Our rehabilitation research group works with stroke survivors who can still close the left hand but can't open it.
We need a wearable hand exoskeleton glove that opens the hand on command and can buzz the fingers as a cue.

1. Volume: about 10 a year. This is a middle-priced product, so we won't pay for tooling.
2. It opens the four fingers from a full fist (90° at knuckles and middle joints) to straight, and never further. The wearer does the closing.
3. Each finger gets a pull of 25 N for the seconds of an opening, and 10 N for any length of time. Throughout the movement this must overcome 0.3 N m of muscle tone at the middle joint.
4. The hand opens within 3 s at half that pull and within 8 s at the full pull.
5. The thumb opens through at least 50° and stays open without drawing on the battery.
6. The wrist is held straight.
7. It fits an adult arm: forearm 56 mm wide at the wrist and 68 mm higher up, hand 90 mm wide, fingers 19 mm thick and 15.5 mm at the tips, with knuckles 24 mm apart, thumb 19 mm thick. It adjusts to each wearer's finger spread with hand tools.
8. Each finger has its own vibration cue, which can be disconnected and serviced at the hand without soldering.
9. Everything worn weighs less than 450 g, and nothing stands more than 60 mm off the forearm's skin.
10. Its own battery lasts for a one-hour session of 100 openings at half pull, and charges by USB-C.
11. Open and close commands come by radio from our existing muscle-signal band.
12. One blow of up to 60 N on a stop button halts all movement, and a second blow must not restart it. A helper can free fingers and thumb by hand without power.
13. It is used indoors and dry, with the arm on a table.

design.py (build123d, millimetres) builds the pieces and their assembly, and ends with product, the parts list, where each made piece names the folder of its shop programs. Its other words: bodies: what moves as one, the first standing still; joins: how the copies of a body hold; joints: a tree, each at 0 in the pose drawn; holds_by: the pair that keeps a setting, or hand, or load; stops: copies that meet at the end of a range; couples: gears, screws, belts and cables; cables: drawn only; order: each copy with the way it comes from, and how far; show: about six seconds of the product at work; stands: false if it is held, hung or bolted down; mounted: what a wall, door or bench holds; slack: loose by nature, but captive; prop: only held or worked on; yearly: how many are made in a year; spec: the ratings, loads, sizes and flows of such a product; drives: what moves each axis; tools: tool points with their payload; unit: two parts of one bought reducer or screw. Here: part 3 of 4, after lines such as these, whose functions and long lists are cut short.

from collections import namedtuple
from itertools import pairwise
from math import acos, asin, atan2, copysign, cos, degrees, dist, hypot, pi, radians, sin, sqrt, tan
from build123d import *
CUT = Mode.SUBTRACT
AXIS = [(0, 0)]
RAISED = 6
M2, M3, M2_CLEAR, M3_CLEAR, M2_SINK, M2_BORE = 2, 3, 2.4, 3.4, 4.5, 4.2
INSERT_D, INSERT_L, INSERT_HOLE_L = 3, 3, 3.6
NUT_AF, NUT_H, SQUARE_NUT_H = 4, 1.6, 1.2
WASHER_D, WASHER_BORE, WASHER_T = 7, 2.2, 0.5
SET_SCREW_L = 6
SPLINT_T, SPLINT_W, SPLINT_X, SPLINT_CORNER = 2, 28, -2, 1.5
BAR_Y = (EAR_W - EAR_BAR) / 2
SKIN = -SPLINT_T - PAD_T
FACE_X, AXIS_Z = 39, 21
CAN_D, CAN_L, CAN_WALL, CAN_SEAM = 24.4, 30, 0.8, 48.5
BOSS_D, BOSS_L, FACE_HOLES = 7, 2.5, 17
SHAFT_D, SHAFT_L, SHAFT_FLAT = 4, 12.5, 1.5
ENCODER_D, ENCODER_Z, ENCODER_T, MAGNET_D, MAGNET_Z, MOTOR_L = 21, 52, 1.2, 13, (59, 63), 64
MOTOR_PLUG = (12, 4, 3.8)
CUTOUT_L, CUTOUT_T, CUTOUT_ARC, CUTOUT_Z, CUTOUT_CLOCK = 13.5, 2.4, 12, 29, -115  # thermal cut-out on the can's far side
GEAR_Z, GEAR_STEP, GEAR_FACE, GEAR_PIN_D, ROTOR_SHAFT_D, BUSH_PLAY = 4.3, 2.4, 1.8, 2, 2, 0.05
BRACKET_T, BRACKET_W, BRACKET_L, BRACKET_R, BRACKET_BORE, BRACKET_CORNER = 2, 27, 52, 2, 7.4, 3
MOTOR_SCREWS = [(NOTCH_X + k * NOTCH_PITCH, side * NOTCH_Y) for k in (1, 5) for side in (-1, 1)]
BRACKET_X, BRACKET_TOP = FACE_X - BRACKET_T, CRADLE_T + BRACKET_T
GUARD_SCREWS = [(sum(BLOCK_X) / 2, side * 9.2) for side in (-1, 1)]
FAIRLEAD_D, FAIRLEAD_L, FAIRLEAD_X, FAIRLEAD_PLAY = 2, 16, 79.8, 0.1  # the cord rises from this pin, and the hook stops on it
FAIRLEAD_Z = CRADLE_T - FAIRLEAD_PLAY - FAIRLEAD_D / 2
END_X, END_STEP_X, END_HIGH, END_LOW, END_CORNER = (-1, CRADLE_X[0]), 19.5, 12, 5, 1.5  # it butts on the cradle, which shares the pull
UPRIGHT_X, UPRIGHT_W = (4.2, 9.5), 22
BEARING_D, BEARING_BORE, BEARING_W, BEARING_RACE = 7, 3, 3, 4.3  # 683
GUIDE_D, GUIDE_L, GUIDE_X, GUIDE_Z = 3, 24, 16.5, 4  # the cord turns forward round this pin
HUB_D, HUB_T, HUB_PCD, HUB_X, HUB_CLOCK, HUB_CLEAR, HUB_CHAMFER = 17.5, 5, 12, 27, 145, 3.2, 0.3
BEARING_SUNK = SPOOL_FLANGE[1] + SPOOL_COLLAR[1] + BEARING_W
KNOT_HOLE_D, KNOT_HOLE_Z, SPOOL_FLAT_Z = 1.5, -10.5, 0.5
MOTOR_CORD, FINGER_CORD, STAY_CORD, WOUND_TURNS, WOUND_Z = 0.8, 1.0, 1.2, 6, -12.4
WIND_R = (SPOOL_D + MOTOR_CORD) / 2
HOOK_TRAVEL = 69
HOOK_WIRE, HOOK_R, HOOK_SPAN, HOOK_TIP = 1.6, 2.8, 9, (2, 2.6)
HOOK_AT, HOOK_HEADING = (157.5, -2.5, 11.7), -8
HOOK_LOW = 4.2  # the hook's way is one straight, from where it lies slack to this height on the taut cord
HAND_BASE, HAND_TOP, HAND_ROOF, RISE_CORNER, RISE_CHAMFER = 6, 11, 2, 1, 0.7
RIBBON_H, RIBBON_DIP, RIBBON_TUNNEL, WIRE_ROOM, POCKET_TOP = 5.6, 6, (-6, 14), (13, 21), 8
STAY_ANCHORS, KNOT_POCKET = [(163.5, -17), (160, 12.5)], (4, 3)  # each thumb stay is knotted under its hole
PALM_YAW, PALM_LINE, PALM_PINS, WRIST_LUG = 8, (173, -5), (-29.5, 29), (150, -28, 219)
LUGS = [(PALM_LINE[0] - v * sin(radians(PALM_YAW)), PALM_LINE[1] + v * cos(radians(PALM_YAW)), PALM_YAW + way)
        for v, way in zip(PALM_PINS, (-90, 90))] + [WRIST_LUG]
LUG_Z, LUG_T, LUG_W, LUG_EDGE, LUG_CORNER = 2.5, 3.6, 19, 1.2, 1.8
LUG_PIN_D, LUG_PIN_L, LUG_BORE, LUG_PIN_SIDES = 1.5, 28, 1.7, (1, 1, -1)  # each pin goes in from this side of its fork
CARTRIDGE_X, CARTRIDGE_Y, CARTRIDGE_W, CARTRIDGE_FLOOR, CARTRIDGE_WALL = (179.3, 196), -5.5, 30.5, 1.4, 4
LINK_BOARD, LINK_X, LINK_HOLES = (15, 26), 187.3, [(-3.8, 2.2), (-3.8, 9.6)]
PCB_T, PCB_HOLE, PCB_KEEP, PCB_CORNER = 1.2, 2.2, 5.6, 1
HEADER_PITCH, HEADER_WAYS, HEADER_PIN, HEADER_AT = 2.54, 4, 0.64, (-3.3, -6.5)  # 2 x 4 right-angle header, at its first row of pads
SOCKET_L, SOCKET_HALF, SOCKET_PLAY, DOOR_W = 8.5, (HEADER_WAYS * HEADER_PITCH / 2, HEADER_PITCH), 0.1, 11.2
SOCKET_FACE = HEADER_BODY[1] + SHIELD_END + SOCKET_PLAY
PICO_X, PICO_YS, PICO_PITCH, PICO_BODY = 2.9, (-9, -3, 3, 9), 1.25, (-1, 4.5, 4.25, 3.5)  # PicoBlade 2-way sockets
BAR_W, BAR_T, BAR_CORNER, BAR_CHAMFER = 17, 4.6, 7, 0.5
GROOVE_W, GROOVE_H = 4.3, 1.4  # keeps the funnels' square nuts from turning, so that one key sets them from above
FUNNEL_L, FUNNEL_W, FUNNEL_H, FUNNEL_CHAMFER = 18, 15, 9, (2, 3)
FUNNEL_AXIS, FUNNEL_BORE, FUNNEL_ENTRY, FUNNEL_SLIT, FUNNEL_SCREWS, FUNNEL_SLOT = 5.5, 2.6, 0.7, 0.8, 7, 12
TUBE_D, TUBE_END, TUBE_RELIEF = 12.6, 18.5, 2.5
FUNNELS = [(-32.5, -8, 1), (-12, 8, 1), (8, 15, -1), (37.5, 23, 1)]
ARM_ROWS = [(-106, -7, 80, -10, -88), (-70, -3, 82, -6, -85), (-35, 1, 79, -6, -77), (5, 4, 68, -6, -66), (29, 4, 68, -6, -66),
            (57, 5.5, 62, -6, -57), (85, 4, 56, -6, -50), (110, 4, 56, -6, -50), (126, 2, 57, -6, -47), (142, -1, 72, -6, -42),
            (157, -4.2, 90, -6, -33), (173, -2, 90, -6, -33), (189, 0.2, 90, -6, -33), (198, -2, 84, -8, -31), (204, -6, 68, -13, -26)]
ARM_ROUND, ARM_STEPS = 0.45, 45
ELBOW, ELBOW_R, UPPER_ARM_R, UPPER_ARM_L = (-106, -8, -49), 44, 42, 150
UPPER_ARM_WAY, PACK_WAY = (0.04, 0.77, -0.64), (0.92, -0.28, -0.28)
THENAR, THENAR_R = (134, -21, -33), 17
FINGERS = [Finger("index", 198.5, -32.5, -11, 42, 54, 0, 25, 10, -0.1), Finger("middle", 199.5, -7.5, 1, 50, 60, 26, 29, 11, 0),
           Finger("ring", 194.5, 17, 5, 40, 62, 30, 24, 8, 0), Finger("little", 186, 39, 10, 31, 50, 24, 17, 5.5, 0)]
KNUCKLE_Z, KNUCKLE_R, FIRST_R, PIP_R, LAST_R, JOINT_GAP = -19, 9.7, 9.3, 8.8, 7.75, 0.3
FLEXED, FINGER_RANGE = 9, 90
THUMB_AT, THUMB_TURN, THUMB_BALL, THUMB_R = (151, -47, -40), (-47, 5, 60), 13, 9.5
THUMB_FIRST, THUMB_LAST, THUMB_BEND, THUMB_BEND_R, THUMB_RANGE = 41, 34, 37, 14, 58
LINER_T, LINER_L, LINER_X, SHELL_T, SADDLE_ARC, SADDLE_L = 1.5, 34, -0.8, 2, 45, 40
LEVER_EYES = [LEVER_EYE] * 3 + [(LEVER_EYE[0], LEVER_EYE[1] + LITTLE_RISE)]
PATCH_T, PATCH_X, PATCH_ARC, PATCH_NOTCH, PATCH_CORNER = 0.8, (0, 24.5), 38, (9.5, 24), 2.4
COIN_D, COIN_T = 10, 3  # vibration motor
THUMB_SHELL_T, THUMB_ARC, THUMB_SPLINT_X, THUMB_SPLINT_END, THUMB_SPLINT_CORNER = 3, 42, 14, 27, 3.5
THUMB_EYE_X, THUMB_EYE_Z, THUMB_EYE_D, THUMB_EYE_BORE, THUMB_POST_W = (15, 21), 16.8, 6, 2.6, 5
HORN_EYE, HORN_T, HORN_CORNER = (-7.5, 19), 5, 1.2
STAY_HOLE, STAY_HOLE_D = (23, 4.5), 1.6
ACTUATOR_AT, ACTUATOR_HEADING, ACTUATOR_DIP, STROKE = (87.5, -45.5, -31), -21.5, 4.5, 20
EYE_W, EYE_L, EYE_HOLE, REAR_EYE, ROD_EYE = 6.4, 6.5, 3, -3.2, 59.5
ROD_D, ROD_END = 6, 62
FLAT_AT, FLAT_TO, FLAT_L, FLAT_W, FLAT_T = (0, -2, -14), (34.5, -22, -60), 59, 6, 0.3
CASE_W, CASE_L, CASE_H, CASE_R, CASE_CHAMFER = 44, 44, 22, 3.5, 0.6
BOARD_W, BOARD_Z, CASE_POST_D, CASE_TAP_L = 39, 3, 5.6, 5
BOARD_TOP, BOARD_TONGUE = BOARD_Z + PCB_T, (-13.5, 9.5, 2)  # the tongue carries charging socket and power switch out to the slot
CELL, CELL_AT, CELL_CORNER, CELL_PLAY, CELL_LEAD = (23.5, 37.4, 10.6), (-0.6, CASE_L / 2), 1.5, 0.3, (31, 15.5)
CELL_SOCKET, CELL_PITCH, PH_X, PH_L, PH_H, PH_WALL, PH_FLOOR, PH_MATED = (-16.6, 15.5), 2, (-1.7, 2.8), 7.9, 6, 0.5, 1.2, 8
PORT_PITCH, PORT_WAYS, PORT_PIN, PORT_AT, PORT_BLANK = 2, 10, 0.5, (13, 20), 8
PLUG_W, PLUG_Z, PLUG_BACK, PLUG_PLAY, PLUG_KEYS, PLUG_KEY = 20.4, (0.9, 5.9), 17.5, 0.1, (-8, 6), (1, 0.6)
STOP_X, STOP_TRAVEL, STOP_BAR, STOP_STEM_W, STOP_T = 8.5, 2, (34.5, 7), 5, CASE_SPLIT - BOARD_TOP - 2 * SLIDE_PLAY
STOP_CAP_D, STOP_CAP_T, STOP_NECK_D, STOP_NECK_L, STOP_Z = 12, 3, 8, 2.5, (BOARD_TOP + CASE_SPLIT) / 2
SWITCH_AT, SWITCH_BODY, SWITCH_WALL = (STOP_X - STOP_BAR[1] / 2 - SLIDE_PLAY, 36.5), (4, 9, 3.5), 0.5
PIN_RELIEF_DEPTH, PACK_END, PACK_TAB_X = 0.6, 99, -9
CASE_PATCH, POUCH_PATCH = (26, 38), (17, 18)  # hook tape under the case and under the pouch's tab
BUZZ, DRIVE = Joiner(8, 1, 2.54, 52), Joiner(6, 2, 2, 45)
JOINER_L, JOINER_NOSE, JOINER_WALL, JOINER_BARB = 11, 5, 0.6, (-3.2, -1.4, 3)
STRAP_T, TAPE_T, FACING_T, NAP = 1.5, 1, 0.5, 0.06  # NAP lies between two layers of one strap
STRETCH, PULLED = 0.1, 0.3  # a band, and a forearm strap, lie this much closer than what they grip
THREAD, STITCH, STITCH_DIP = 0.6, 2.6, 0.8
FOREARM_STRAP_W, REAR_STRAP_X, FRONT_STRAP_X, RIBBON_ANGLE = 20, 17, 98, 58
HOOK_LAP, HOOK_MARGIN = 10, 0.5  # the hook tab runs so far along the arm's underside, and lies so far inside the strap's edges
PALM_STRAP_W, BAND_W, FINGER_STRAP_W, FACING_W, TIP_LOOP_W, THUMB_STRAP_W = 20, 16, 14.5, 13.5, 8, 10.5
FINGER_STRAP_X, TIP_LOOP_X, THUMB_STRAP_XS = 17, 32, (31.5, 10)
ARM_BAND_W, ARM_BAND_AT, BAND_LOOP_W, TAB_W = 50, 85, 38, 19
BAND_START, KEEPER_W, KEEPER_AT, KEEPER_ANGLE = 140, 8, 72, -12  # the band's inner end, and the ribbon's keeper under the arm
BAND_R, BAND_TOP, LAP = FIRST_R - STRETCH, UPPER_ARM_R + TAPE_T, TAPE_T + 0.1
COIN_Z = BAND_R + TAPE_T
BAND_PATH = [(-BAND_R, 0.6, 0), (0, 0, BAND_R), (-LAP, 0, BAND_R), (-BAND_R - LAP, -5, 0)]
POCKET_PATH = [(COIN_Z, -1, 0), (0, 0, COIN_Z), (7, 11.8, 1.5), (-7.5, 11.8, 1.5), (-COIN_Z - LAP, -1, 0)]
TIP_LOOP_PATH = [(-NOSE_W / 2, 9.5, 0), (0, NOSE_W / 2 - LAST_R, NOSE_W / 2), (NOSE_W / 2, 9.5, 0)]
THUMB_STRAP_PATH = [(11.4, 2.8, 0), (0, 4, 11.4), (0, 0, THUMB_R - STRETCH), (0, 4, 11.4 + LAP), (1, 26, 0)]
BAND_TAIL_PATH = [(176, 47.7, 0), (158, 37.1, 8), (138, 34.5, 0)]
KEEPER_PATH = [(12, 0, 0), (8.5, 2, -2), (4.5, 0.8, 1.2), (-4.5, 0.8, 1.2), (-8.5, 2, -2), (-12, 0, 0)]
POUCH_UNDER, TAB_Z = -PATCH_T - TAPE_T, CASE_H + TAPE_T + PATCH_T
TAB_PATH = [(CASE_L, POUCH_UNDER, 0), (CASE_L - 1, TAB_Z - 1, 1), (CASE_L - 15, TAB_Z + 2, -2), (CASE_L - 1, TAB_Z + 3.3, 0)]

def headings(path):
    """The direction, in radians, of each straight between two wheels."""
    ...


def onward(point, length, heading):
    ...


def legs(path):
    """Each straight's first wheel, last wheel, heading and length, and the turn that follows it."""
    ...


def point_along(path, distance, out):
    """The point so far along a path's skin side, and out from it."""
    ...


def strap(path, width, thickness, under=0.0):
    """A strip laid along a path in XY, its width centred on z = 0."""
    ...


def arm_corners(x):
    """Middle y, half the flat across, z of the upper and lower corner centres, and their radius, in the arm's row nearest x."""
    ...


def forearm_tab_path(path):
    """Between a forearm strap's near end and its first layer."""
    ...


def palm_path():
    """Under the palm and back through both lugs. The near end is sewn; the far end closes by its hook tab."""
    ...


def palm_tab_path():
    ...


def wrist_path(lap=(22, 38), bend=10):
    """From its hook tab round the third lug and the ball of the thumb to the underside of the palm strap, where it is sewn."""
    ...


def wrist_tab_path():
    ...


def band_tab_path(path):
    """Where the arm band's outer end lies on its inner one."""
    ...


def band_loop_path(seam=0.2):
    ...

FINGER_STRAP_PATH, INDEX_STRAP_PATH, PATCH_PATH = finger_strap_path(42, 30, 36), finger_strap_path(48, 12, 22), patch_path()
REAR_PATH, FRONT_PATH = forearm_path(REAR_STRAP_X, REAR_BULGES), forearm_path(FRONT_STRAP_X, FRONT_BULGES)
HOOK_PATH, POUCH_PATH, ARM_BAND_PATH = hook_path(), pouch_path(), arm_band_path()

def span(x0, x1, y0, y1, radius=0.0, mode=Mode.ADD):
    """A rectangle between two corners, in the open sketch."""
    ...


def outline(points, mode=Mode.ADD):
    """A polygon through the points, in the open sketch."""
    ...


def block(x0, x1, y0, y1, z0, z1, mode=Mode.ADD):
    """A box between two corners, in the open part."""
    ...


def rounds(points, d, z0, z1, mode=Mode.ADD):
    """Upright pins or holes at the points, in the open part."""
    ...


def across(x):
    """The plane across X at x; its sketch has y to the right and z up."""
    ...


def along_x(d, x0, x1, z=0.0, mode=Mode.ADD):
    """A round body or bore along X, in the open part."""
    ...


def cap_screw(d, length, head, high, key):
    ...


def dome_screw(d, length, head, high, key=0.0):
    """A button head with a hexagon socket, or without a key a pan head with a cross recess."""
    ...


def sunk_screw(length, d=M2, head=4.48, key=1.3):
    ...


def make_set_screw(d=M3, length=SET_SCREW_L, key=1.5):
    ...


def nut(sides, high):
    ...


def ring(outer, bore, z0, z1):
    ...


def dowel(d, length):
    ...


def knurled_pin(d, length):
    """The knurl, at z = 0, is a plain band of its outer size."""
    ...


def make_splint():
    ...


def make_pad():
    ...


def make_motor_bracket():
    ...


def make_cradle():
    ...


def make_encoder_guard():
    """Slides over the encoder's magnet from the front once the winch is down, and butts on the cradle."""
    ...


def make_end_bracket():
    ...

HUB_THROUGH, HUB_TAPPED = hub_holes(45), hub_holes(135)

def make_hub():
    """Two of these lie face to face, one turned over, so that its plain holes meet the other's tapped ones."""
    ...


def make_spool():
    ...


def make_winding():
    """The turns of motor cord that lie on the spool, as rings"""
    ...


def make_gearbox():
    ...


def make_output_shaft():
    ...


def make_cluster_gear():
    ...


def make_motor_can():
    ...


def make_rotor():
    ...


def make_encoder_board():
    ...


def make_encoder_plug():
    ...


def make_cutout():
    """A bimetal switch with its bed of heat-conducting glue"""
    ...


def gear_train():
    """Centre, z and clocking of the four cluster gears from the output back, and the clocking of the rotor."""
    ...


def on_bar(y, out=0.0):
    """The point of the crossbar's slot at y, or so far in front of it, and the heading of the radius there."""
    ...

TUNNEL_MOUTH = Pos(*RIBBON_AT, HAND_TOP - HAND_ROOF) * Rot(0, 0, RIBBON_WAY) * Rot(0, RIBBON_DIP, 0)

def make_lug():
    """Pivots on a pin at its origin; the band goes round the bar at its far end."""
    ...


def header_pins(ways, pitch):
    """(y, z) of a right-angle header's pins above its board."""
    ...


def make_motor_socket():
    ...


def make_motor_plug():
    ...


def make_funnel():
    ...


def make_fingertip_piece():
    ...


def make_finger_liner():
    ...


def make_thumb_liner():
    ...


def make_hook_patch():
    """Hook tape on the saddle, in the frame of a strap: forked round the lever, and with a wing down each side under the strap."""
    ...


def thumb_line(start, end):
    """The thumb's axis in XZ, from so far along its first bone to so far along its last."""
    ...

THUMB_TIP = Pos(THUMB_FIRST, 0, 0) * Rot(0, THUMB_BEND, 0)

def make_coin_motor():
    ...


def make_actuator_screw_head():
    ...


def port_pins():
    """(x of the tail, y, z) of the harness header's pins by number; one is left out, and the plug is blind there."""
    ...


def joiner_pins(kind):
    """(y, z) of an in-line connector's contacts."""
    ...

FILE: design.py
# ======================================================================== Straps and bands

# Path, width, thickness, and what lies under it
STRAPS = {
    "rear strap": (REAR_PATH, FOREARM_STRAP_W, STRAP_T, 0),
    "front strap": (FRONT_PATH, FOREARM_STRAP_W, STRAP_T, 0),
    "rear hook tab": (forearm_tab_path(REAR_PATH), FOREARM_STRAP_W - 2 * HOOK_MARGIN, PATCH_T, STRAP_T + NAP / 2),
    "front hook tab": (forearm_tab_path(FRONT_PATH), FOREARM_STRAP_W - 2 * HOOK_MARGIN, PATCH_T, STRAP_T + NAP / 2),
    "palm strap": (palm_path(), PALM_STRAP_W, STRAP_T, 0),
    "palm hook tab": (palm_tab_path(), PALM_STRAP_W - 2 * HOOK_MARGIN, PATCH_T, STRAP_T + NAP / 2),
    "wrist strap": (wrist_path(), PALM_STRAP_W, STRAP_T, 0),
    "wrist hook tab": (wrist_tab_path(), PALM_STRAP_W - 2 * HOOK_MARGIN, PATCH_T, STRAP_T + NAP / 2),
    "strap tail": (BAND_TAIL_PATH, PALM_STRAP_W, STRAP_T, 0),
    "finger band": (BAND_PATH, BAND_W, TAPE_T, 0),
    "motor pocket": (POCKET_PATH, BAND_W, FACING_T, 0),
    "strap lining": (FINGER_STRAP_PATH, FINGER_STRAP_W, TAPE_T, 0),
    "strap facing": (FINGER_STRAP_PATH, FACING_W, FACING_T, TAPE_T),
    "index lining": (INDEX_STRAP_PATH, FINGER_STRAP_W, TAPE_T, 0),
    "index facing": (INDEX_STRAP_PATH, FACING_W, FACING_T, TAPE_T),
    "tip loop": (TIP_LOOP_PATH, TIP_LOOP_W, TAPE_T, 0),
    "thumb strap": (THUMB_STRAP_PATH, THUMB_STRAP_W, TAPE_T, 0),
    "arm band": (ARM_BAND_PATH, ARM_BAND_W, STRAP_T, 0),
    "band hook tab": (band_tab_path(ARM_BAND_PATH), ARM_BAND_W - 2 * HOOK_MARGIN, PATCH_T, STRAP_T + NAP / 2),
    "harness keeper": (KEEPER_PATH, KEEPER_W, TAPE_T, 0),
    "band loop": (band_loop_path(), BAND_LOOP_W, TAPE_T, 0),
    "pouch tab": (TAB_PATH, TAB_W, TAPE_T, 0),
}


def make_rear_strap():
    return strap(*STRAPS["rear strap"])


def make_front_strap():
    return strap(*STRAPS["front strap"])


def make_rear_hook_tab():
    return strap(*STRAPS["rear hook tab"])


def make_front_hook_tab():
    return strap(*STRAPS["front hook tab"])


def make_palm_strap():
    return strap(*STRAPS["palm strap"])


def make_palm_hook_tab():
    return strap(*STRAPS["palm hook tab"])


def make_wrist_strap():
    return strap(*STRAPS["wrist strap"])


def make_wrist_hook_tab():
    return strap(*STRAPS["wrist hook tab"])


def make_strap_tail():
    return strap(*STRAPS["strap tail"])


def make_finger_band():
    return strap(*STRAPS["finger band"])


def make_motor_pocket():
    return strap(*STRAPS["motor pocket"])


def make_strap_lining():
    return strap(*STRAPS["strap lining"])


def make_strap_facing():
    return strap(*STRAPS["strap facing"])


def make_index_lining():
    return strap(*STRAPS["index lining"])


def make_index_facing():
    return strap(*STRAPS["index facing"])


def make_tip_loop():
    return strap(*STRAPS["tip loop"])


def make_thumb_strap():
    return strap(*STRAPS["thumb strap"])


def make_arm_band():
    return strap(*STRAPS["arm band"])


def make_band_hook_tab():
    return strap(*STRAPS["band hook tab"])


def make_harness_keeper():
    return strap(*STRAPS["harness keeper"])


def make_band_loop():
    return strap(*STRAPS["band loop"])


def make_pouch_tab():
    return strap(*STRAPS["pouch tab"])



RIG = Pos(ELBOW[0], ELBOW[1], ELBOW_R) * Rot(0, -RAISED, 0) * Pos(-Vector(ELBOW))
UPPER_ARM_AXIS = Vector(UPPER_ARM_WAY).normalized()
UPPER_ARM = Location(Plane(ELBOW, x_dir=Vector(PACK_WAY) - UPPER_ARM_AXIS * UPPER_ARM_AXIS.dot(Vector(PACK_WAY)), z_dir=-UPPER_ARM_AXIS))
KNUCKLES = [Pos(f.x, f.y, KNUCKLE_Z) * Rot(0, 0, f.heading) for f in FINGERS]
THUMB = Pos(*THUMB_AT) * Rot(0, 0, THUMB_TURN[0]) * Rot(0, THUMB_TURN[1], 0) * Rot(THUMB_TURN[2], 0, 0)


def arm_row(x):
    """The arm's row at any x, on curves that pass through the given rows and never overshoot them."""
    k = max(i for i, row in enumerate(ARM_ROWS[:-1]) if row[0] <= x + 1e-6)
    rates = [[(v - u) / (b[0] - a[0]) for u, v in zip(a, b)] for a, b in pairwise(ARM_ROWS)]
    slopes = [rates[0], *([2 * p * q / (p + q) if p * q > 0 else 0 for p, q in zip(a, b)] for a, b in pairwise(rates)), rates[-1]]
    h = ARM_ROWS[k + 1][0] - ARM_ROWS[k][0]
    t = (x - ARM_ROWS[k][0]) / h
    return [(1 + 2 * t) * (1 - t) ** 2 * a + t * (1 - t) ** 2 * h * p + t * t * (3 - 2 * t) * b + t * t * (t - 1) * h * q
            for a, b, p, q in zip(ARM_ROWS[k], ARM_ROWS[k + 1], slopes[k], slopes[k + 1])]


def limb(r0, r1, length):
    """The half section of a tapered limb along X with a ball at each end."""
    lean = asin((r0 - r1) / length)
    a, b = (r0 * sin(lean), r0 * cos(lean)), (length + r1 * sin(lean), r1 * cos(lean))
    with BuildSketch() as section:
        with BuildLine():
            RadiusArc((-r0, 0), a, r0)
            Line(a, b)
            RadiusArc(b, (length + r1, 0), r1)
            Line((length + r1, 0), (-r0, 0))
        make_face()
    return section.sketch


def limb_between(start, end, r0, r1):
    with BuildPart() as part:
        revolve(limb(r0, r1, (Vector(end) - Vector(start)).length), Axis.X)
    way = (Vector(end) - Vector(start)).normalized()
    return Location(Plane(origin=start, x_dir=way, z_dir=way.cross(Vector(0, 0, 1)))) * part.part


def make_arm():
    first, last = ARM_ROWS[0][0], ARM_ROWS[-1][0]
    with BuildPart() as arm:
        for k in range(ARM_STEPS):
            x, y, width, top, bottom = arm_row(last - (last - first) * (1 - k / (ARM_STEPS - 1)) ** 1.4)
            with BuildSketch(across(x)):
                with Locations((y, (top + bottom) / 2)):
                    RectangleRounded(width, top - bottom, ARM_ROUND * min(width, top - bottom))
        loft()
        with BuildSketch(Plane(UPPER_ARM * Plane.XZ.location)) as upper:
            Circle(ELBOW_R)
            span(0, UPPER_ARM_R, 0, UPPER_ARM_L)
            fillet(upper.vertices().sort_by_distance((UPPER_ARM_R, UPPER_ARM_L, 0))[0], 12)
            span(-2 * ELBOW_R, 0, -2 * ELBOW_R, 2 * ELBOW_R, mode=CUT)
        revolve(axis=Axis(ELBOW, UPPER_ARM_WAY))
        add(limb_between(THENAR, THUMB_AT, THENAR_R, THUMB_BALL - 0.6))
        with Locations(THUMB):
            Sphere(THUMB_BALL + JOINT_GAP, mode=CUT)
        with Locations(*KNUCKLES):  # each knuckle's socket, and room for the finger to fold
            Sphere(KNUCKLE_R + JOINT_GAP, mode=CUT)
            along_x(2 * (FIRST_R + 0.45), 0, 30, mode=CUT)
            rounds(AXIS, 2 * (FIRST_R + 0.35), -30, 0, CUT)
            block(0, 30, -FIRST_R - 0.25, FIRST_R + 0.25, -30, 0, CUT)
    return arm.part


def make_first_bone(finger):
    with BuildPart() as bone:
        with BuildSketch():
            Circle(KNUCKLE_R)
            outline([(0, 0), (0, FIRST_R), (finger.first - 8, FIRST_R), (finger.first, PIP_R - 0.05), (finger.first, 0)])
            with Locations((finger.first, 0)):
                Circle(PIP_R)
            span(-20, 100, -20, 0, mode=CUT)
        revolve(axis=Axis.X)
    return bone.part


def make_last_bones(finger):
    with BuildPart() as bones:
        with BuildSketch() as section:
            span(2, finger.last, 0, LAST_R)
            fillet(section.vertices().sort_by_distance((finger.last, LAST_R, 0))[0], LAST_R - 0.5)
            Circle(PIP_R + JOINT_GAP, mode=CUT)
        revolve(axis=Axis.X)
        rounds(AXIS, 2 * (FIRST_R + JOINT_GAP), -20, -1, CUT)
    return bones.part


def make_thumb():
    with BuildPart() as thumb:
        with BuildSketch(across(0)):
            Circle(THUMB_R)
        sweep(path=thumb_line(0, THUMB_LAST))
        fillet(thumb.edges().sort_by(Axis.X)[-1], THUMB_R - 1)
        Sphere(THUMB_BALL)
    return thumb.part


# ======================================================================== Places


def facing(origin, x_dir, z_dir):
    return Location(Plane(origin=origin, x_dir=x_dir, z_dir=z_dir))


def aimed(start, end, up=(0, 0, 1)):
    """The frame at start whose x points to end."""
    way = (Vector(end) - Vector(start)).normalized()
    return facing(start, way, Vector(up) - way * way.dot(Vector(up)))


FLIP = Rot(180, 0, 0)
ROUND_X = facing((0, 0, 0), (0, 1, 0), (1, 0, 0))  # lays a strap's path, or a round piece's section, across X
MOTOR = RIG * Pos(FACE_X, 0, AXIS_Z) * ROUND_X
DRIVE_HUB = MOTOR * Pos(0, 0, HUB_X - FACE_X) * Rot(0, 0, HUB_CLOCK)
SPOOL_HUB = DRIVE_HUB * FLIP
SPOOL = DRIVE_HUB * Pos(0, 0, -HUB_T)
BEARING = RIG * Pos(UPRIGHT_X[1] - BEARING_SUNK, 0, AXIS_Z) * ROUND_X
CUTOUT = MOTOR * Pos(0, 0, CUTOUT_Z) * Rot(0, 0, CUTOUT_CLOCK)
STAGES = [MOTOR * stage for stage in gear_train()]
HOOK_SLOPE = degrees(asin((HOOK_AT[2] - HOOK_LOW) / HOOK_TRAVEL))
HOOK_WAY = RIG * Pos(*HOOK_AT) * Rot(0, 0, degrees(asin(HOOK_AT[1] / HOOK_TRAVEL))) * Rot(0, -HOOK_SLOPE, 0)
HOOK = HOOK_WAY * Rot(0, 0, HOOK_HEADING)

LUG_PLACES = [RIG * Pos(x, y, LUG_Z) * Rot(0, 0, heading) for x, y, heading in LUGS]
LINK = RIG * Pos(LINK_X, CARTRIDGE_Y, CARTRIDGE_FLOOR)
LINK_HEADER = LINK * Pos(*HEADER_AT, PCB_T) * Rot(0, 0, 180)
PICO_PLACES = [LINK * Pos(PICO_X, y, PCB_T) for y in PICO_YS]
FUNNEL_PLACES = [RIG * Pos(*on_bar(y)[:2], HAND_TOP + BAR_T) * Rot(0, 0, heading) * Pos(0, -side * FUNNEL_SCREWS / 2)
                 for y, heading, side in FUNNELS]
PIVOT_SCREWS = [place * Pos(0, side * FUNNEL_SCREWS / 2, FUNNEL_H) for place, (_, _, side) in zip(FUNNEL_PLACES, FUNNELS)]
LOCK_SCREWS = [pivot * Pos(side * FUNNEL_SCREWS * tan(radians(on_bar(y - side * FUNNEL_SCREWS / 2)[2] - heading)), -side * FUNNEL_SCREWS)
               for pivot, (y, heading, side) in zip(PIVOT_SCREWS, FUNNELS)]
FUNNEL_NUTS = [RIG * Pos(p.X, p.Y, HAND_TOP + GROOVE_H - SQUARE_NUT_H) * Rot(0, 0, on_bar(p.Y)[2])
               for p in ((RIG.inverse() * screw).position for screw in PIVOT_SCREWS + LOCK_SCREWS)]
FIRST_BONES = [RIG * knuckle * Rot(0, FLEXED, 0) for knuckle in KNUCKLES]
LAST_BONES = [bone * Pos(f.first, 0, 0) * Rot(0, FLEXED, 0) for bone, f in zip(FIRST_BONES, FINGERS)]
BANDS = [bone * Pos(f.band, 0, 0) for bone, f in zip(FIRST_BONES, FINGERS)]
SADDLES = [bone * Pos(f.saddle, 0, 0) * Rot(-f.roll, 0, 0) for bone, f in zip(LAST_BONES, FINGERS)]
FINGER_STRAPS = [saddle * Pos(FINGER_STRAP_X, 0, 0) * ROUND_X for saddle in SADDLES]
THUMB_PLACE = RIG * THUMB
THUMB_BONES = (THUMB_PLACE, THUMB_PLACE * THUMB_TIP)
ACTUATOR = RIG * Pos(*ACTUATOR_AT) * Rot(0, 0, ACTUATOR_HEADING) * Rot(0, ACTUATOR_DIP, 0)
REAR_STRAP, FRONT_STRAP = (RIG * Pos(x, 0, 0) * ROUND_X for x in (REAR_STRAP_X, FRONT_STRAP_X))
PALM_STRAP = RIG * Pos(*PALM_LINE) * Rot(0, 0, PALM_YAW) * ROUND_X
WRIST_STRAP = RIG * Pos(*WRIST_LUG[:2]) * Rot(0, 0, WRIST_LUG[2] + 90) * ROUND_X
ARM_BAND = RIG * UPPER_ARM * Pos(0, 0, ARM_BAND_AT)
BAND_LOOP = ARM_BAND * facing((0, BAND_TOP, 0), (0, 0, 1), (-1, 0, 0))
PACK = RIG * UPPER_ARM * Pos(0, BAND_TOP + STRAP_T + TAPE_T - POUCH_UNDER, PACK_END) * Rot(-90, 0, 0)
BOARD = PACK * Pos(0, CASE_L / 2, BOARD_Z)
PORT, SWITCH, CELL_PORT = (PACK * Pos(*place, BOARD_TOP) for place in (PORT_AT, SWITCH_AT, CELL_SOCKET))
STOP = PACK * Pos(STOP_X, 0, STOP_Z)


def on_forearm(strap_x, x, side, angle, out):
    """On a forearm strap's first layer, so many degrees from the top and so far out from the skin."""
    y, flat, high, _, r = arm_corners(strap_x)
    return RIG * Pos(x, y + side * flat, high) * Rot(-side * angle, 0, 0) * Pos(0, 0, r + out)


def on_band(angle, along, out=0.0):
    """On the arm band, so many degrees round and so far from the elbow; x runs round the band, y to the shoulder and z outward."""
    return RIG * UPPER_ARM * Rot(0, 0, angle) * Pos(UPPER_ARM_R - STRETCH + STRAP_T + out, 0, along) * ROUND_X


KEEPER = on_band(KEEPER_ANGLE, KEEPER_AT) * ROUND_X
BUZZ_JOINER = on_forearm(REAR_STRAP_X, 11, -1, BUZZ.angle, STRAP_T - PULLED)
DRIVE_JOINER = on_forearm(REAR_STRAP_X, REAR_STRAP_X, 1, DRIVE.angle, STRAP_T - PULLED)
UNDER_FRONT = on_forearm(FRONT_STRAP_X, FRONT_STRAP_X, -1, RIBBON_ANGLE, STRAP_T + 0.8)
FLAT_PLACE = aimed((ACTUATOR * Pos(*FLAT_AT)).position, (RIG * Pos(*FLAT_TO)).position)
WINDOW = RIG * TUNNEL_MOUTH
SPLICE = RIG * aimed((-55, -52, -4), (-47, -47, -4))
TAPE = RIG * aimed((-15, -22, -8), (-5, -22.5, -9.5), (0, -0.6, 0.8))
SHRINK = RIG * aimed((28, 51, 8), (43, 53, 15))


# ======================================================================== Cords, wires and seams


def at(place, *point):
    """A point of a placed piece, in the product's frame."""
    return (place * Pos(*point)).position


def way(place, *direction):
    return at(place, *direction) - place.position


def on(body, place, *points):
    """Stops of a cord or wire that move with that body."""
    return [(body, at(place, *point)) for point in points]


def rig(*points):
    """Stops on the part that is strapped to the arm."""
    return on("worn", RIG, *points)


def line(d, finish, stops):
    """A cord or wire through (body, point) stops; it leaves each stop between the directions of its two neighbours."""
    steps = [b - a for (_, a), (_, b) in pairwise(stops)]
    ways = [steps[0], *(p.normalized() * q.length + q.normalized() * p.length for p, q in pairwise(steps)), steps[-1]]
    return {"d": d, "finish": finish, "through": [[body, list(point), list(w.normalized())] for (body, point), w in zip(stops, ways)]}


def loom(d, colours, stations, ends=None):
    """Wires side by side. A station is a place, the middle wire's point there and the step from wire to wire."""
    middle = (len(colours) - 1) / 2
    return [line(d, f"{colour} plastic", [("worn", at(place, *point) + way(place, *step) * (k - middle)) for place, point, step in stations]
                 + (ends[k] if ends else [])) for k, colour in enumerate(colours)]


def knot(point, size=1.1, body="worn", place=RIG):
    """The stops of an overhand knot."""
    angles = [2 * pi * k / 9 for k in range(9)]
    loop = [Vector(sin(a) + 2 * sin(2 * a), cos(a) - 2 * cos(2 * a), -1.2 * sin(3 * a)) for a in angles]
    return [(body, at(place, *point) + step * (0.7 * size)) for step in loop]


def strap_length(name, count=None):
    """Along its skin side: the whole, or so many straights and their turns."""
    return sum(straight + turn * wheel[2] for _, wheel, _, straight, turn in legs(STRAPS[name][0])[:count])


def seam(colour, body, place, name, z, first=0.0, last=0.0):
    """A running stitch along a strap's outer face, z from its middle, from so far after its start to so far before its end."""
    path, _, thickness, under = STRAPS[name]
    length = strap_length(name)
    depths = [under + thickness + THREAD / 4 - STITCH_DIP * (1 - k % 2) for k in range(int((length - first - last) / STITCH) + 1)]
    stitches = [(*point_along(path, first + k * STITCH, out), z) for k, out in enumerate(depths)]
    return line(THREAD, f"{colour} plastic", on(body, place, *stitches))


def cross_seam(colour, body, place, name, distance, out, swing=0.0, stitch=STITCH):
    """Stitches across a strap, so far from its start and so far out from its skin side; with a swing they are a bar tack."""
    path, width, thickness, under = STRAPS[name]
    count, dip = int((width - 3) / stitch), copysign(STITCH_DIP, under + thickness / 2 - out) * (not swing)
    stitches = [(*point_along(path, distance + swing * (k % 2), out + dip * (1 - k % 2)), (k - count / 2) * stitch) for k in range(count + 1)]
    return line(THREAD, f"{colour} plastic", on(body, place, *stitches))


def straight_seam(colour, place, count):
    """A running stitch along x, on the face z = 0."""
    return line(THREAD, f"{colour} plastic", on("worn", place, *[(k * STITCH, 0, -STITCH_DIP * (1 - k % 2)) for k in range(count)]))


# ---- Cords
# The finger cords share the pull. Index and middle finger hang on the two ends of one cord, ring and little finger on another.
# Each of the two runs freely through a loop at one end of a stem, 20 long, and the stem runs freely through the S-hook's front eye.
# A bead clamped on each finger's cord stops in its funnel when the finger is straight, so no finger is pulled further.
CORD = "#9a9668 plastic"
DROP_X, RUN_Z = GUIDE_X - (GUIDE_D + MOTOR_CORD) / 2, GUIDE_Z - (GUIDE_D + MOTOR_CORD) / 2
HOOK_EYE, STOPPER_X = HOOK_SPAN / 2 + HOOK_R, TUBE_END - 3
BEAD_D, BEAD_L = 5, 4  # wider than the funnel's bore
MOTOR_RUN = (on("winch", SPOOL, (0, 0, KNOT_HOLE_Z))
             + rig((DROP_X, -WIND_R, AXIS_Z), (DROP_X, 0.4 - WIND_R, AXIS_Z - 3), (DROP_X - 0.3, -0.3, GUIDE_Z + 1),
                   (DROP_X + 0.4, 0, RUN_Z + 0.4), (GUIDE_X + 1, 0, RUN_Z - 0.2), (END_X[1], 0, RUN_Z), (FAIRLEAD_X - 5, 0, RUN_Z),
                   (FAIRLEAD_X, 0, FAIRLEAD_Z - (FAIRLEAD_D + FINGER_CORD) / 2))
             + on("hook", HOOK, (-HOOK_EYE - 1.3, 0, -0.3)))
JUNCTION = on("hook", HOOK, (HOOK_EYE + 1.3, 0, 0.2))
STEM_LOOPS, FAN = [(169, -14, 15.5), (165, 4.5, 15.5)], [(169.5, -27, 18), (171.5, -16, 19), (167.5, 7, 19), (162, 19, 18)]


def finger_cord(k):
    """From the spool past the hook and the stem's loop through the funnel, and on as a bight through the lever's eye."""
    name, (eye_x, eye_z), front = FINGERS[k].name, LEVER_EYES[k], FUNNEL_L / 2
    out, back = (on("worn", FUNNEL_PLACES[k], (TUBE_END + 4, side * 1.5, FUNNEL_AXIS - 3))
                 + on(f"{name} first", BANDS[k], (4, side * 3 + 1, 21))
                 + on(f"{name} last", SADDLES[k], (eye_x - 5, side * 4.6, eye_z + 1.5), (eye_x - 0.3, side * 2.6, eye_z + 0.1))
                 for side in (-1, 1))
    bore = on("worn", FUNNEL_PLACES[k], *[(along, 0, FUNNEL_AXIS) for along in (-front - 2, 1 - front, front, STOPPER_X, STOPPER_X + BEAD_L)])
    return line(FINGER_CORD, CORD, MOTOR_RUN + JUNCTION + rig(STEM_LOOPS[k // 2], FAN[k]) + bore + out + back[::-1]
                + knot((STOPPER_X + BEAD_L + 2, 0, FUNNEL_AXIS), 0.8, place=FUNNEL_PLACES[k]))


beads = [line(BEAD_D, "#b4b4b4 plastic", on("worn", place, *[(STOPPER_X + along, 0, FUNNEL_AXIS) for along in (0, BEAD_L)]))
         for place in FUNNEL_PLACES]


hook_loop = line(MOTOR_CORD, CORD, knot((-HOOK_EYE - 7, -1.5, -0.8), 0.4, "hook", HOOK)
                 + on("hook", HOOK, (-HOOK_EYE - 1, 0, 1.1), (1.3 - HOOK_EYE, 0, 0), (-HOOK_EYE - 1, 0, -1.1), (-HOOK_EYE - 6, -1.3, -0.8)))
# The near loop is a slipped knot. Its tail stays outside the guard all through the stroke, and a tug on it frees all four fingers
stem = line(FINGER_CORD, CORD, rig((161, 9.5, 17)) + knot(STEM_LOOPS[1], 0.9)
            + on("hook", HOOK, (HOOK_EYE + 0.5, 2, 1.4), (HOOK_EYE - 1.4, 0, 0), (HOOK_EYE + 0.5, -2, -1.4))
            + knot(STEM_LOOPS[0], 0.9) + rig((173, -19, 25), (184.5, -23.5, 27), (196, -27, 22), (199, -28, 18)))
# The thumb's screw locks itself, so its tether is a slipped hitch on the rear ear too: a tug on the tail frees the thumb
tether = line(MOTOR_CORD, CORD,
              rig((-15, -13, -2), (-1, -13.5, 2), (13, -15.5, 4.5), (24, -16, 3.5)) + knot((29, -BAR_Y - 0.5, 1.5), 0.8)
              + rig((36, -22, -3), (60, -35.5, -17))
              + on("worn", ACTUATOR, (-9, -5, 2), (REAR_EYE - 0.4, -3.8, 0), (REAR_EYE - 0.4, 3.8, 0), (-9, 5, 2))
              + rig((60, -31, -16), (36, -20.8, -2.8), (32, -18.5, -0.5), (28.5, -BAR_Y + 0.5, 0.6)))
thumb_cord = line(MOTOR_CORD, CORD,
                  on("rod", ACTUATOR, (ROD_EYE, 3.8, 0), (ROD_EYE + 0.2, -3.8, 0), (ROD_END + 1.5, -4, 1.5))
                  + on("thumb", THUMB_PLACE, (THUMB_EYE_X[0] - 2, 0, THUMB_EYE_Z), (THUMB_EYE_X[1] + 1, 0, THUMB_EYE_Z - 0.8),
                       *[(THUMB_STRAP_XS[0] + side * THUMB_STRAP_W / 2, 0, THUMB_R + LINER_T + THUMB_SHELL_T + 0.8) for side in (-1, 1)])
                  + on("thumb", THUMB_BONES[1] * Pos(HORN_EYE[0], 0, HORN_EYE[1]), (-6, 4, -3), (-0.4, 3.2, 0), (0, -HORN_T / 2, 0)))
# Two stays hold the thumb opposite the fingers when the rod is out. Each rises from its knot under the hand piece; the far one
# passes between splint and pad
STAY_KNOT, (NEAR_ANCHOR, FAR_ANCHOR), STAY_Z = rig((127, -47, -24)), STAY_ANCHORS, -SPLINT_T - STAY_CORD
thumb_stays = [line(STAY_CORD, CORD, stops) for stops in (
    knot((*NEAR_ANCHOR, POCKET_TOP - 1.4), 0.55) + rig(*[(*NEAR_ANCHOR, z) for z in (POCKET_TOP, HAND_TOP + 0.5)])
    + rig((161, -13, 14), (153, -9, 13), (140, -16, 4), (128, -30, -5), (125, -41, -16)) + STAY_KNOT + rig((138, -57, -28))
    + on("thumb", THUMB_PLACE, (13, 8, 15.5), (*STAY_HOLE, 13.5)),
    knot((*FAR_ANCHOR, KNOT_POCKET[1] / 2), 0.55) + rig(*[(*FAR_ANCHOR, z) for z in (KNOT_POCKET[1], HAND_BASE + 0.5)])
    + rig((156, 13, 10), (144, 21, 7), (134, 19, 3), (127, 22, -3), *[(125, y, STAY_Z) for y in (17, 13, 0, -13, -17)],
          (121, -23, -8), (117, -31, -17)) + knot((115, -40, -22), 1.4) + STAY_KNOT)]
# A long tail on the hook's front eye draws it out from under the guard, should it be wound in with no fingers on it
hook_tail = line(STAY_CORD, CORD, rig((127, 22, -3), (123, 24, -1), (131, 13, 3), (141, 2, 7), (153, -7.5, 14.8), (163, -12, 17))
                 + on("hook", HOOK, (HOOK_EYE - 0.5, -4, 2.4), (HOOK_EYE - 2.2, -1, 0)))

# ---- Harness
RED = "#d8321e"
RAINBOW = [RED, "#e8781e", "#e6c832", "#1e8c5a", "#1e50b4", "#a078aa", "#8c8c8c", "white"]
MOTOR_COLOURS = [RED, "black", "#14645a", "#1e3296", "#dcc846", "white"]
SOCKET_BACK, BUZZ_Z, DRIVE_PINS = SOCKET_FACE + SOCKET_L, joiner_pins(BUZZ)[0][1], joiner_pins(DRIVE)
PLUG_TOP = (MAGNET_D / 2 + 0.5 + MOTOR_PLUG[1], ENCODER_Z + ENCODER_T + MOTOR_PLUG[2] / 2)
# The eleven drive wires cross the forearm in loose strands: how many wires, and their way
DRIVE_STRANDS = [(1, [(-45, -54, -5), (-41, -36, -2), (-31, -9, 3), (-12, 3, 1), (-2, 17, -1)]),
                 (4, [(-46, -43, -3), (-43, -25, -3), (-28, -10, 0), (-15, 2, -1), (-4, 18, -3)]),
                 (3, [(-47, -42, -2), (-45, -25, -1), (-35, -6, 2), (-25, 10, -1), (-8, 23, -6)]),
                 (3, [(-49, -40, -3), (-48, -25, -4), (-38, -6, -1), (-29, 15, -3), (-14, 29, -11)])]
DRIVE_WAYS = [[(x - 1.1 * (k - count / 2), y + 0.9 * (k - count / 2), z) for x, y, z in route]
              for count, route in DRIVE_STRANDS for k in range(count)]
# Each coin motor's leads hang in a loop that is long enough for a fist
COIN_ROUTES = [[(205, -13, 5), (213, -18, 5), (208, -26, 3), (203, -32, -2), (208, -35, -7)],
               [(205, -4, 7), (213, 1, 6), (217, -4, 3), (211, -9, -1), (213, -8, -7)],
               [(204, 0, 6), (213, 4, 4), (211, 11, 1), (203, 15, -2), (204, 18, -7)],
               [(203, 7, 5), (205, 17, 4), (199, 27, 0), (190, 35, -3), (189, 39, -6)]]

# The ribbon is held by its keeper and then hangs in a loop under the arm, which pays out as the elbow straightens
# Each station: angle round the band, distance from the elbow, height over the band, and the heading of the step from wire to wire
ELBOW_LOOP = [(46, 77, 9, -90), (30, KEEPER_AT, 2, -90), (10, KEEPER_AT, 0.6, -90), (KEEPER_ANGLE, KEEPER_AT, 0.5, -90),
              (-36, KEEPER_AT, 1.5, -90), (-60, KEEPER_AT - 1, 3, -80), (-73, 62, 3, 0), (-60, 53, 2, 80), (-36, 53, 1, 90),
              (-12, 53, 1, 90), (10, 56, 1.5, 90)]
RIBBON_PITCH, CUTOUT_R = 0.95, (CAN_D + CUTOUT_T) / 2


def at_drive(side, pin):
    """The last two stops of a wire that enters the drive connector's plug (-1) or socket (1)."""
    y, z = DRIVE_PINS[pin]
    return on("worn", DRIVE_JOINER, (side * (JOINER_L + 4), y, z), (side * JOINER_L, y, z))


def pack_wire(number):
    """One of the nineteen wires from the harness plug to the splice; the odd pins' ribbon lies outside."""
    (_, y, z), layer, k = port_pins()[number], number % 2, (number - 1) // 2
    side = (k - (PORT_WAYS - 1) / 2) * RIBBON_PITCH
    loop = [stop for angle, along, out, step in ELBOW_LOOP
            for stop in on("worn", on_band(angle, along, out + layer * RIBBON_PITCH), (*onward((0, 0), side, radians(step)), 0))]
    return line(0.9, f"{(RAINBOW + ['black', '#6e4628'])[k]} plastic",
                on("worn", PORT, (PLUG_BACK, y, z), (PLUG_BACK + 2.5 + layer, 0.8 * y, z - 3)) + loop
                + on("worn", SPLICE, *[(x, -side, layer - 0.5) for x in (-4.5, 0)]))


# The cell's leads leave the tray by its notch and arch over to their plug, with slack enough to draw it
cell_leads = loom(1.1, ["black", "white", RED], [
    *[(PACK, (CELL_AT[0] - CELL[0] / 2 - out, *CELL_LEAD), (0, 0, 1.2)) for out in (0, 2)],
    (PACK, (CELL_SOCKET[0] - 1.5, CELL_LEAD[0] - 5, CELL_LEAD[1] - 1), (0, 0, 1.2)), (CELL_PORT, (0, 4.5, PH_MATED + 5.5), (0, -0.5, 1.1)),
    *[(CELL_PORT, (0, 0, PH_MATED + up), (0, -CELL_PITCH, 0.3 * up)) for up in (3, 0)]])
pack_ribbon = [pack_wire(number) for number in port_pins()]
drive_wires = [line(1.3, "#4664c8 plastic", on("worn", SPLICE, (0, 0.8 * (k - 5), 0.9), (5, 0.85 * (k - 5), 1)) + rig(*route) + at_drive(-1, k))
               for k, route in enumerate(DRIVE_WAYS)]
# The red motor lead goes through the thermal cut-out
CUTOUT_WAY = [(36, 33, -12), (47, 27, -2), (58, 17, 10)]
cutout_leads = [rig(*[(x, y + side, z + side / 2) for x, y, z in CUTOUT_WAY])
                + on("worn", CUTOUT, (side, CUTOUT_R + 0.5, -4), (side, CUTOUT_R, 0)) for side in (1, -1)]
motor_leads = loom(1.3, MOTOR_COLOURS, [
    (MOTOR, (0, *PLUG_TOP), (-1.6, 0, 0)), (MOTOR, (0, PLUG_TOP[0] + 4, PLUG_TOP[1] - 0.4), (-1.6, 0, 0)),
    (RIG, (88, 1, 43), (-0.5, -1.3, 0)), (RIG, (77, 10, 46), (-1, -1, 0)), (RIG, (66, 29, 40), (-1.4, -0.4, 0)),
    (RIG, (58, 47, 28), (-1.2, -0.9, 0)), (SHRINK, (17, 0, 0), (0, -0.45, 0.3)), (SHRINK, (0, 0, 0), (0, -0.45, 0.3)),
    (RIG, (19, 49, -4), (-0.6, 0.3, 0.3)), (RIG, (20, 50, -21), (-0.6, 0.3, 0)), (RIG, (31, 45, -26), (0, 0.3, -0.6))],
    ends=[cutout_leads[0], *[at_drive(1, pin) for pin in range(6, 11)]])
motor_leads.append(line(1.3, "black plastic", at_drive(1, 5)[::-1] + cutout_leads[1]))
THUMB_LEAD_WAY = [(RIG, (49, 37, -17), (0, 0.3, 0)), (RIG, (64, 42, -22), (0, 1.4, 0)),
                  *[(RIG, point, (0.6, 0, 0)) for point in ((66, 41, -42), (50, 24, -66), (34, 0, -72), (29, -14, -68))]]
thumb_leads = loom(0.6, ["black"] * 5, [(FLAT_PLACE, (FLAT_L, 0, 0), (0, 1, 0)), (FLAT_PLACE, (FLAT_L + 4, 0, -1.5), (0, 1, 0)),
                                        *THUMB_LEAD_WAY[::-1]], ends=[at_drive(1, pin) for pin in range(5)])
buzz_wires = loom(1.5, [RED, "black"] * 4, [
    (SPLICE, (0, 0, -0.9), (0, 1, 0)), (SPLICE, (6, 0, -1.8), (0, 1, 0)), (RIG, (-46, -35, -8), (-0.8, 0.6, 0.2)),
    (RIG, (-33, -25, -7), (-0.2, 0.9, 0.5)), (TAPE, (-3, 0, 0), (0, 1.3, 0)), (TAPE, (3, 0, 0), (0, 1.3, 0)),
    (BUZZ_JOINER, (-JOINER_L - 3, 0, BUZZ_Z), (0, BUZZ.pitch, 0)), (BUZZ_JOINER, (-JOINER_L, 0, BUZZ_Z), (0, BUZZ.pitch, 0))])
# Red sleeves where the wires enter the two plugs, and yellow tags on the thumb's leads
sleeves = [*loom(2.3, [RED] * BUZZ.ways, [(BUZZ_JOINER, (-JOINER_L - x, 0, BUZZ_Z), (0, BUZZ.pitch, 0)) for x in (3, 0)]),
           *[line(1.8, f"{RED} plastic", at_drive(-1, pin)) for pin in range(len(DRIVE_WAYS))],
           *[line(3.2, "#c8b45a plastic", rig(*ends)) for ends in (((52, 38, -18), (57, 39.7, -19.6)), ((60, 41, -20.6), (65, 42, -24)))]]
hand_ribbon = loom(1.2, RAINBOW, [
    (BUZZ_JOINER, (JOINER_L, 0, BUZZ_Z), (0, BUZZ.pitch, 0)), (BUZZ_JOINER, (JOINER_L + 9, -1, BUZZ_Z), (0, 1.27, 0)),
    (RIG, (45, -31, -21), (0, 0.55, 1.15)), (RIG, (62, -30.5, -22), (0, 0.55, 1.15)),
    (UNDER_FRONT, (-12, 0, 0), (0, 1.27, 0)), (UNDER_FRONT, (10, 0, 0), (0, 1.27, 0)),
    (RIG, (115, -36, -17), (0.3, 0.1, 1.2)), (RIG, (124, -48, -11), (0, -0.1, 1.25)), (RIG, (138, -49.5, -2), (-0.3, 0.3, 1.2)),
    (RIG, (149, -39, 7.5), (-1.1, 0.5, 0.3)), (WINDOW, (-3, 0, -1.6), (0, 1.27, 0)), (WINDOW, (4, 0, -3.4), (0, 1.27, 0))],
    ends=[on("worn", WINDOW, (9, 1.5 + 0.85 * y, 0.5 * z - 5.2)) + on("worn", LINK_HEADER, *[(SOCKET_BACK + x, -y, z) for x in (1.5, 0)])
          for y, z in header_pins(HEADER_WAYS, HEADER_PITCH)])
coin_leads = [line(0.9, f"{colour} plastic",
                   on("worn", PICO_PLACES[k] * Pos(PICO_BODY[1], side * PICO_PITCH / 2), (0.6, 0, 1.8), (3, 0, 1.9))
                   + rig(*[(x - side * 0.4, y + side * 0.4, z) for x, y, z in COIN_ROUTES[k]])
                   + on(f"{f.name} first", BANDS[k] * Pos(0, side * 0.6, COIN_Z), (-BAND_W / 2 - 3, 0, 1.6), (-COIN_D / 2 - 2, 0, 0.6)))
              for k, f in enumerate(FINGERS) for side, colour in ((-1, "#c81e28"), (1, "#2850b4"))]

# ---- Seams
TAB_TOP = PACK * Pos(PACK_TAB_X, CASE_L - 2, TAB_PATH[-1][1]) * Rot(degrees(headings(TAB_PATH)[-1]), 0, 0)
seams = [straight_seam("white", on_band(12, ARM_BAND_AT + 2 - ARM_BAND_W / 2, STRETCH) * Rot(0, 0, 90), 17),
         straight_seam("black", TAB_TOP * Pos(1.5 - TAB_W / 2, -12), 7),
         straight_seam("black", PACK * Pos(PACK_TAB_X - 3 * STITCH, CASE_L - POUCH_PATCH[1], TAB_Z), 7),
         line(THREAD, "black plastic", on("worn", TAB_TOP, (-7, -12, -0.5)) + knot((-9.5, -13, 1), 0.5, place=TAB_TOP)
              + on("worn", TAB_TOP, (-12, -14, 2))),  # the thread's knot
         line(FINGER_CORD, CORD, rig((153, 46, -8)) + knot((157, 47, -6), 0.7))]  # the knot that ties off the strap tail's corner
for side in (-1, 1):
    seams.append(straight_seam("black", TAB_TOP * Pos(side * (TAB_W / 2 - 1.5), 0) * Rot(0, 0, -90), 5))
    seams.append(straight_seam("black", PACK * Pos(side * (BAND_LOOP_W / 2 - 1.5), -4, POUCH_UNDER) * Rot(0, 0, 90), 5))
    for k, f in enumerate(FINGERS):
        seams.append(seam("white", f"{f.name} last", FINGER_STRAPS[k], "strap facing" if k else "index facing", side * (FACING_W / 2 - 1.7), 1))
        seams.append(seam("black", f"{f.name} first", BANDS[k] * ROUND_X, "motor pocket", side * (BAND_W / 2 - 1.5), 12, 12))
for k, f in enumerate(FINGERS):
    # The bar tack through a finger strap and its patch's near wing, the stitches across its two tails, and those of the tip loop
    name, tip, outer = "strap facing" if k else "index facing", f"{f.name} last", TAPE_T + FACING_T
    seams.append(cross_seam("white", tip, FINGER_STRAPS[k], name, strap_length(name, 2) + 1, outer, 2.5, 1.2))
    seams += [cross_seam("white", tip, FINGER_STRAPS[k], name, distance, outer) for distance in (2, strap_length(name) - 2)]
    seams.append(seam("white", tip, SADDLES[k] * Pos(TIP_LOOP_X, 0, 0) * ROUND_X, "tip loop", 0, 1, 1))
    # The seam that shuts each motor pocket, and its hem
    seams += [cross_seam("black", f"{f.name} first", BANDS[k] * ROUND_X, "motor pocket", distance, FACING_T)
              for distance in (12, strap_length("motor pocket", 2) + 1)]
for place, name in ((REAR_STRAP, "rear strap"), (FRONT_STRAP, "front strap")):  # the hook tab on the near end, and the far end's lap
    seams += [cross_seam("white", "worn", place, name, distance, 0) for distance in (2, 22, strap_length(name) - 3, strap_length(name) - 10)]
# The seam over the drive connector, and the fan of stitches that ties it off
CONNECTOR_SEAM = strap_length("rear strap") - 90
fan_tack = [(*point_along(STRAPS["rear strap"][0], CONNECTOR_SEAM + 4 * (k % 2), 0), 7 + (k - 4) * (0.7 if k % 2 else 0.15)) for k in range(9)]
seams += [cross_seam("white", "worn", REAR_STRAP, "rear strap", CONNECTOR_SEAM, 0),
          line(THREAD, "white plastic", on("worn", REAR_STRAP, *fan_tack))]
# The palm strap's sewn lap and its hook tab; the wrist strap's hook tab, and its lap on the palm strap
seams += [cross_seam("white", "worn", PALM_STRAP, "palm strap", distance, 0)
          for distance in (2, 15, 29, strap_length("palm strap") - 3, strap_length("palm strap") - 43)]
seams += [cross_seam("white", "worn", WRIST_STRAP, "wrist strap", distance, out)
          for distance, out in ((3, 0), (44, 0), (strap_length("wrist strap") - 5, STRAP_T), (strap_length("wrist strap") - 14, STRAP_T))]


if __name__ == "__main__":
    m2_nut, square_nut, insert = nut(6, NUT_H), nut(4, SQUARE_NUT_H), ring(INSERT_D, M2, -INSERT_L, 0)
    sunk_6, sunk_10, sunk_12, sunk_14, sunk_16 = (sunk_screw(length) for length in (6, 10, 12, 14, 16))
    pan_4, pan_8 = dome_screw(2, 4, 4, 1.6), dome_screw(2, 8, 4, 1.6)
    cap_12, cap_14 = cap_screw(2, 12, 3.8, 2, 1.5), cap_screw(2, 14, 3.8, 2, 1.5)
    button_6, button_10, set_screw = dome_screw(3, 6, 5.7, 1.65, 2), dome_screw(3, 10, 5.7, 1.65, 2), make_set_screw()
    washer, lug_pin = ring(WASHER_D, WASHER_BORE, 0, WASHER_T), knurled_pin(LUG_PIN_D, LUG_PIN_L)
    hub, cluster, lug, cord_funnel = make_hub(), make_cluster_gear(), make_lug(), make_funnel()
    motor_socket, motor_plug, coin, screw_head = make_motor_socket(), make_motor_plug(), make_coin_motor(), make_actuator_screw_head()
    fingertip, liner, patch, thumb_liner = make_fingertip_piece(), make_finger_liner(), make_hook_patch(), make_thumb_liner()
    band, pocket, tip_loop, thumb_strap = make_finger_band(), make_motor_pocket(), make_tip_loop(), make_thumb_strap()
    lining, facing_strip = make_strap_lining(), make_strap_facing()

    assembly = Compound(children=[
        RIG * make_arm(),  # Arm-1
        FIRST_BONES[0] * make_first_bone(FINGERS[0]),  # Index first bone-1
        FIRST_BONES[1] * make_first_bone(FINGERS[1]),  # Middle first bone-1
        FIRST_BONES[2] * make_first_bone(FINGERS[2]),  # Ring first bone-1
        FIRST_BONES[3] * make_first_bone(FINGERS[3]),  # Little first bone-1
        LAST_BONES[0] * make_last_bones(FINGERS[0]),  # Index last bones-1
        LAST_BONES[1] * make_last_bones(FINGERS[1]),  # Middle last bones-1
        LAST_BONES[2] * make_last_bones(FINGERS[2]),  # Ring last bones-1
        LAST_BONES[3] * make_last_bones(FINGERS[3]),  # Little last bones-1
        THUMB_PLACE * make_thumb(),  # Thumb-1
        RIG * make_splint(),  # Splint-1
        RIG * Pos(0, 0, SKIN) * make_pad(),  # Pad-1
        REAR_STRAP * make_rear_strap(),  # Rear strap-1
        REAR_STRAP * make_rear_hook_tab(),  # Rear hook tab-1
        FRONT_STRAP * make_front_strap(),  # Front strap-1
        FRONT_STRAP * make_front_hook_tab(),  # Front hook tab-1
        RIG * make_cradle(),  # Cradle-1
        RIG * Pos(FAIRLEAD_X, FAIRLEAD_L / 2, FAIRLEAD_Z) * Rot(90, 0, 0) * dowel(FAIRLEAD_D, FAIRLEAD_L),  # Fairlead pin-1
        RIG * make_encoder_guard(),  # Encoder guard-1
        *[RIG * Pos(x, y, 0) * FLIP * insert for x, y in GUARD_SCREWS],  # Guard insert
        *[RIG * Pos(x, y, -SPLINT_T) * FLIP * sunk_6 for x, y in GUARD_SCREWS],  # Guard screw
        RIG * make_motor_bracket(),  # Motor bracket-1
        MOTOR * make_gearbox(),  # Gearbox-1
        MOTOR * make_motor_can(),  # Motor can-1
        CUTOUT * make_cutout(),  # Thermal cut-out-1
        MOTOR * make_encoder_board(),  # Encoder board-1
        MOTOR * make_encoder_plug(),  # Encoder plug-1
        MOTOR * Rot(0, 0, HUB_CLOCK) * make_output_shaft(),  # Output shaft-1
        STAGES[0] * cluster,  # Fourth gear-1
        STAGES[1] * cluster,  # Third gear-1
        STAGES[2] * cluster,  # Second gear-1
        STAGES[3] * cluster,  # First gear-1

        STAGES[4] * make_rotor(),  # Rotor-1
        STAGES[4] * ring(MAGNET_D, ROTOR_SHAFT_D, *MAGNET_Z),  # Encoder magnet-1
        *[MOTOR * Pos(0, side * FACE_HOLES / 2, -BRACKET_T) * FLIP * button_6 for side in (-1, 1)],  # Face screw
        *[RIG * Pos(x, y, -SPLINT_T) * FLIP * sunk_12 for x, y in MOTOR_SCREWS],  # Bracket screw
        *[RIG * Pos(x, y, BRACKET_TOP) * m2_nut for x, y in MOTOR_SCREWS],  # Bracket nut
        *[place * hub for place in (DRIVE_HUB, SPOOL_HUB)],  # Hub
        *[place * Pos(SHAFT_FLAT + SET_SCREW_L, 0, HUB_T / 2) * Rot(0, 90, 0) * set_screw for place in (DRIVE_HUB, SPOOL_HUB)],  # Set screw
        *[SPOOL_HUB * Pos(x, y, HUB_T) * button_10 for x, y in HUB_THROUGH],  # Hub screw
        SPOOL * make_spool(),  # Spool-1
        SPOOL * make_winding(),  # Cord winding-1
        RIG * make_end_bracket(),  # End bracket-1
        BEARING * ring(BEARING_D, BEARING_RACE + 0.1, 0, BEARING_W),  # Bearing outer ring-1
        BEARING * ring(BEARING_RACE, BEARING_BORE, 0, BEARING_W),  # Bearing inner ring-1
        RIG * Pos(GUIDE_X, GUIDE_L / 2, GUIDE_Z) * Rot(90, 0, 0) * knurled_pin(GUIDE_D, GUIDE_L),  # Guide pin-1
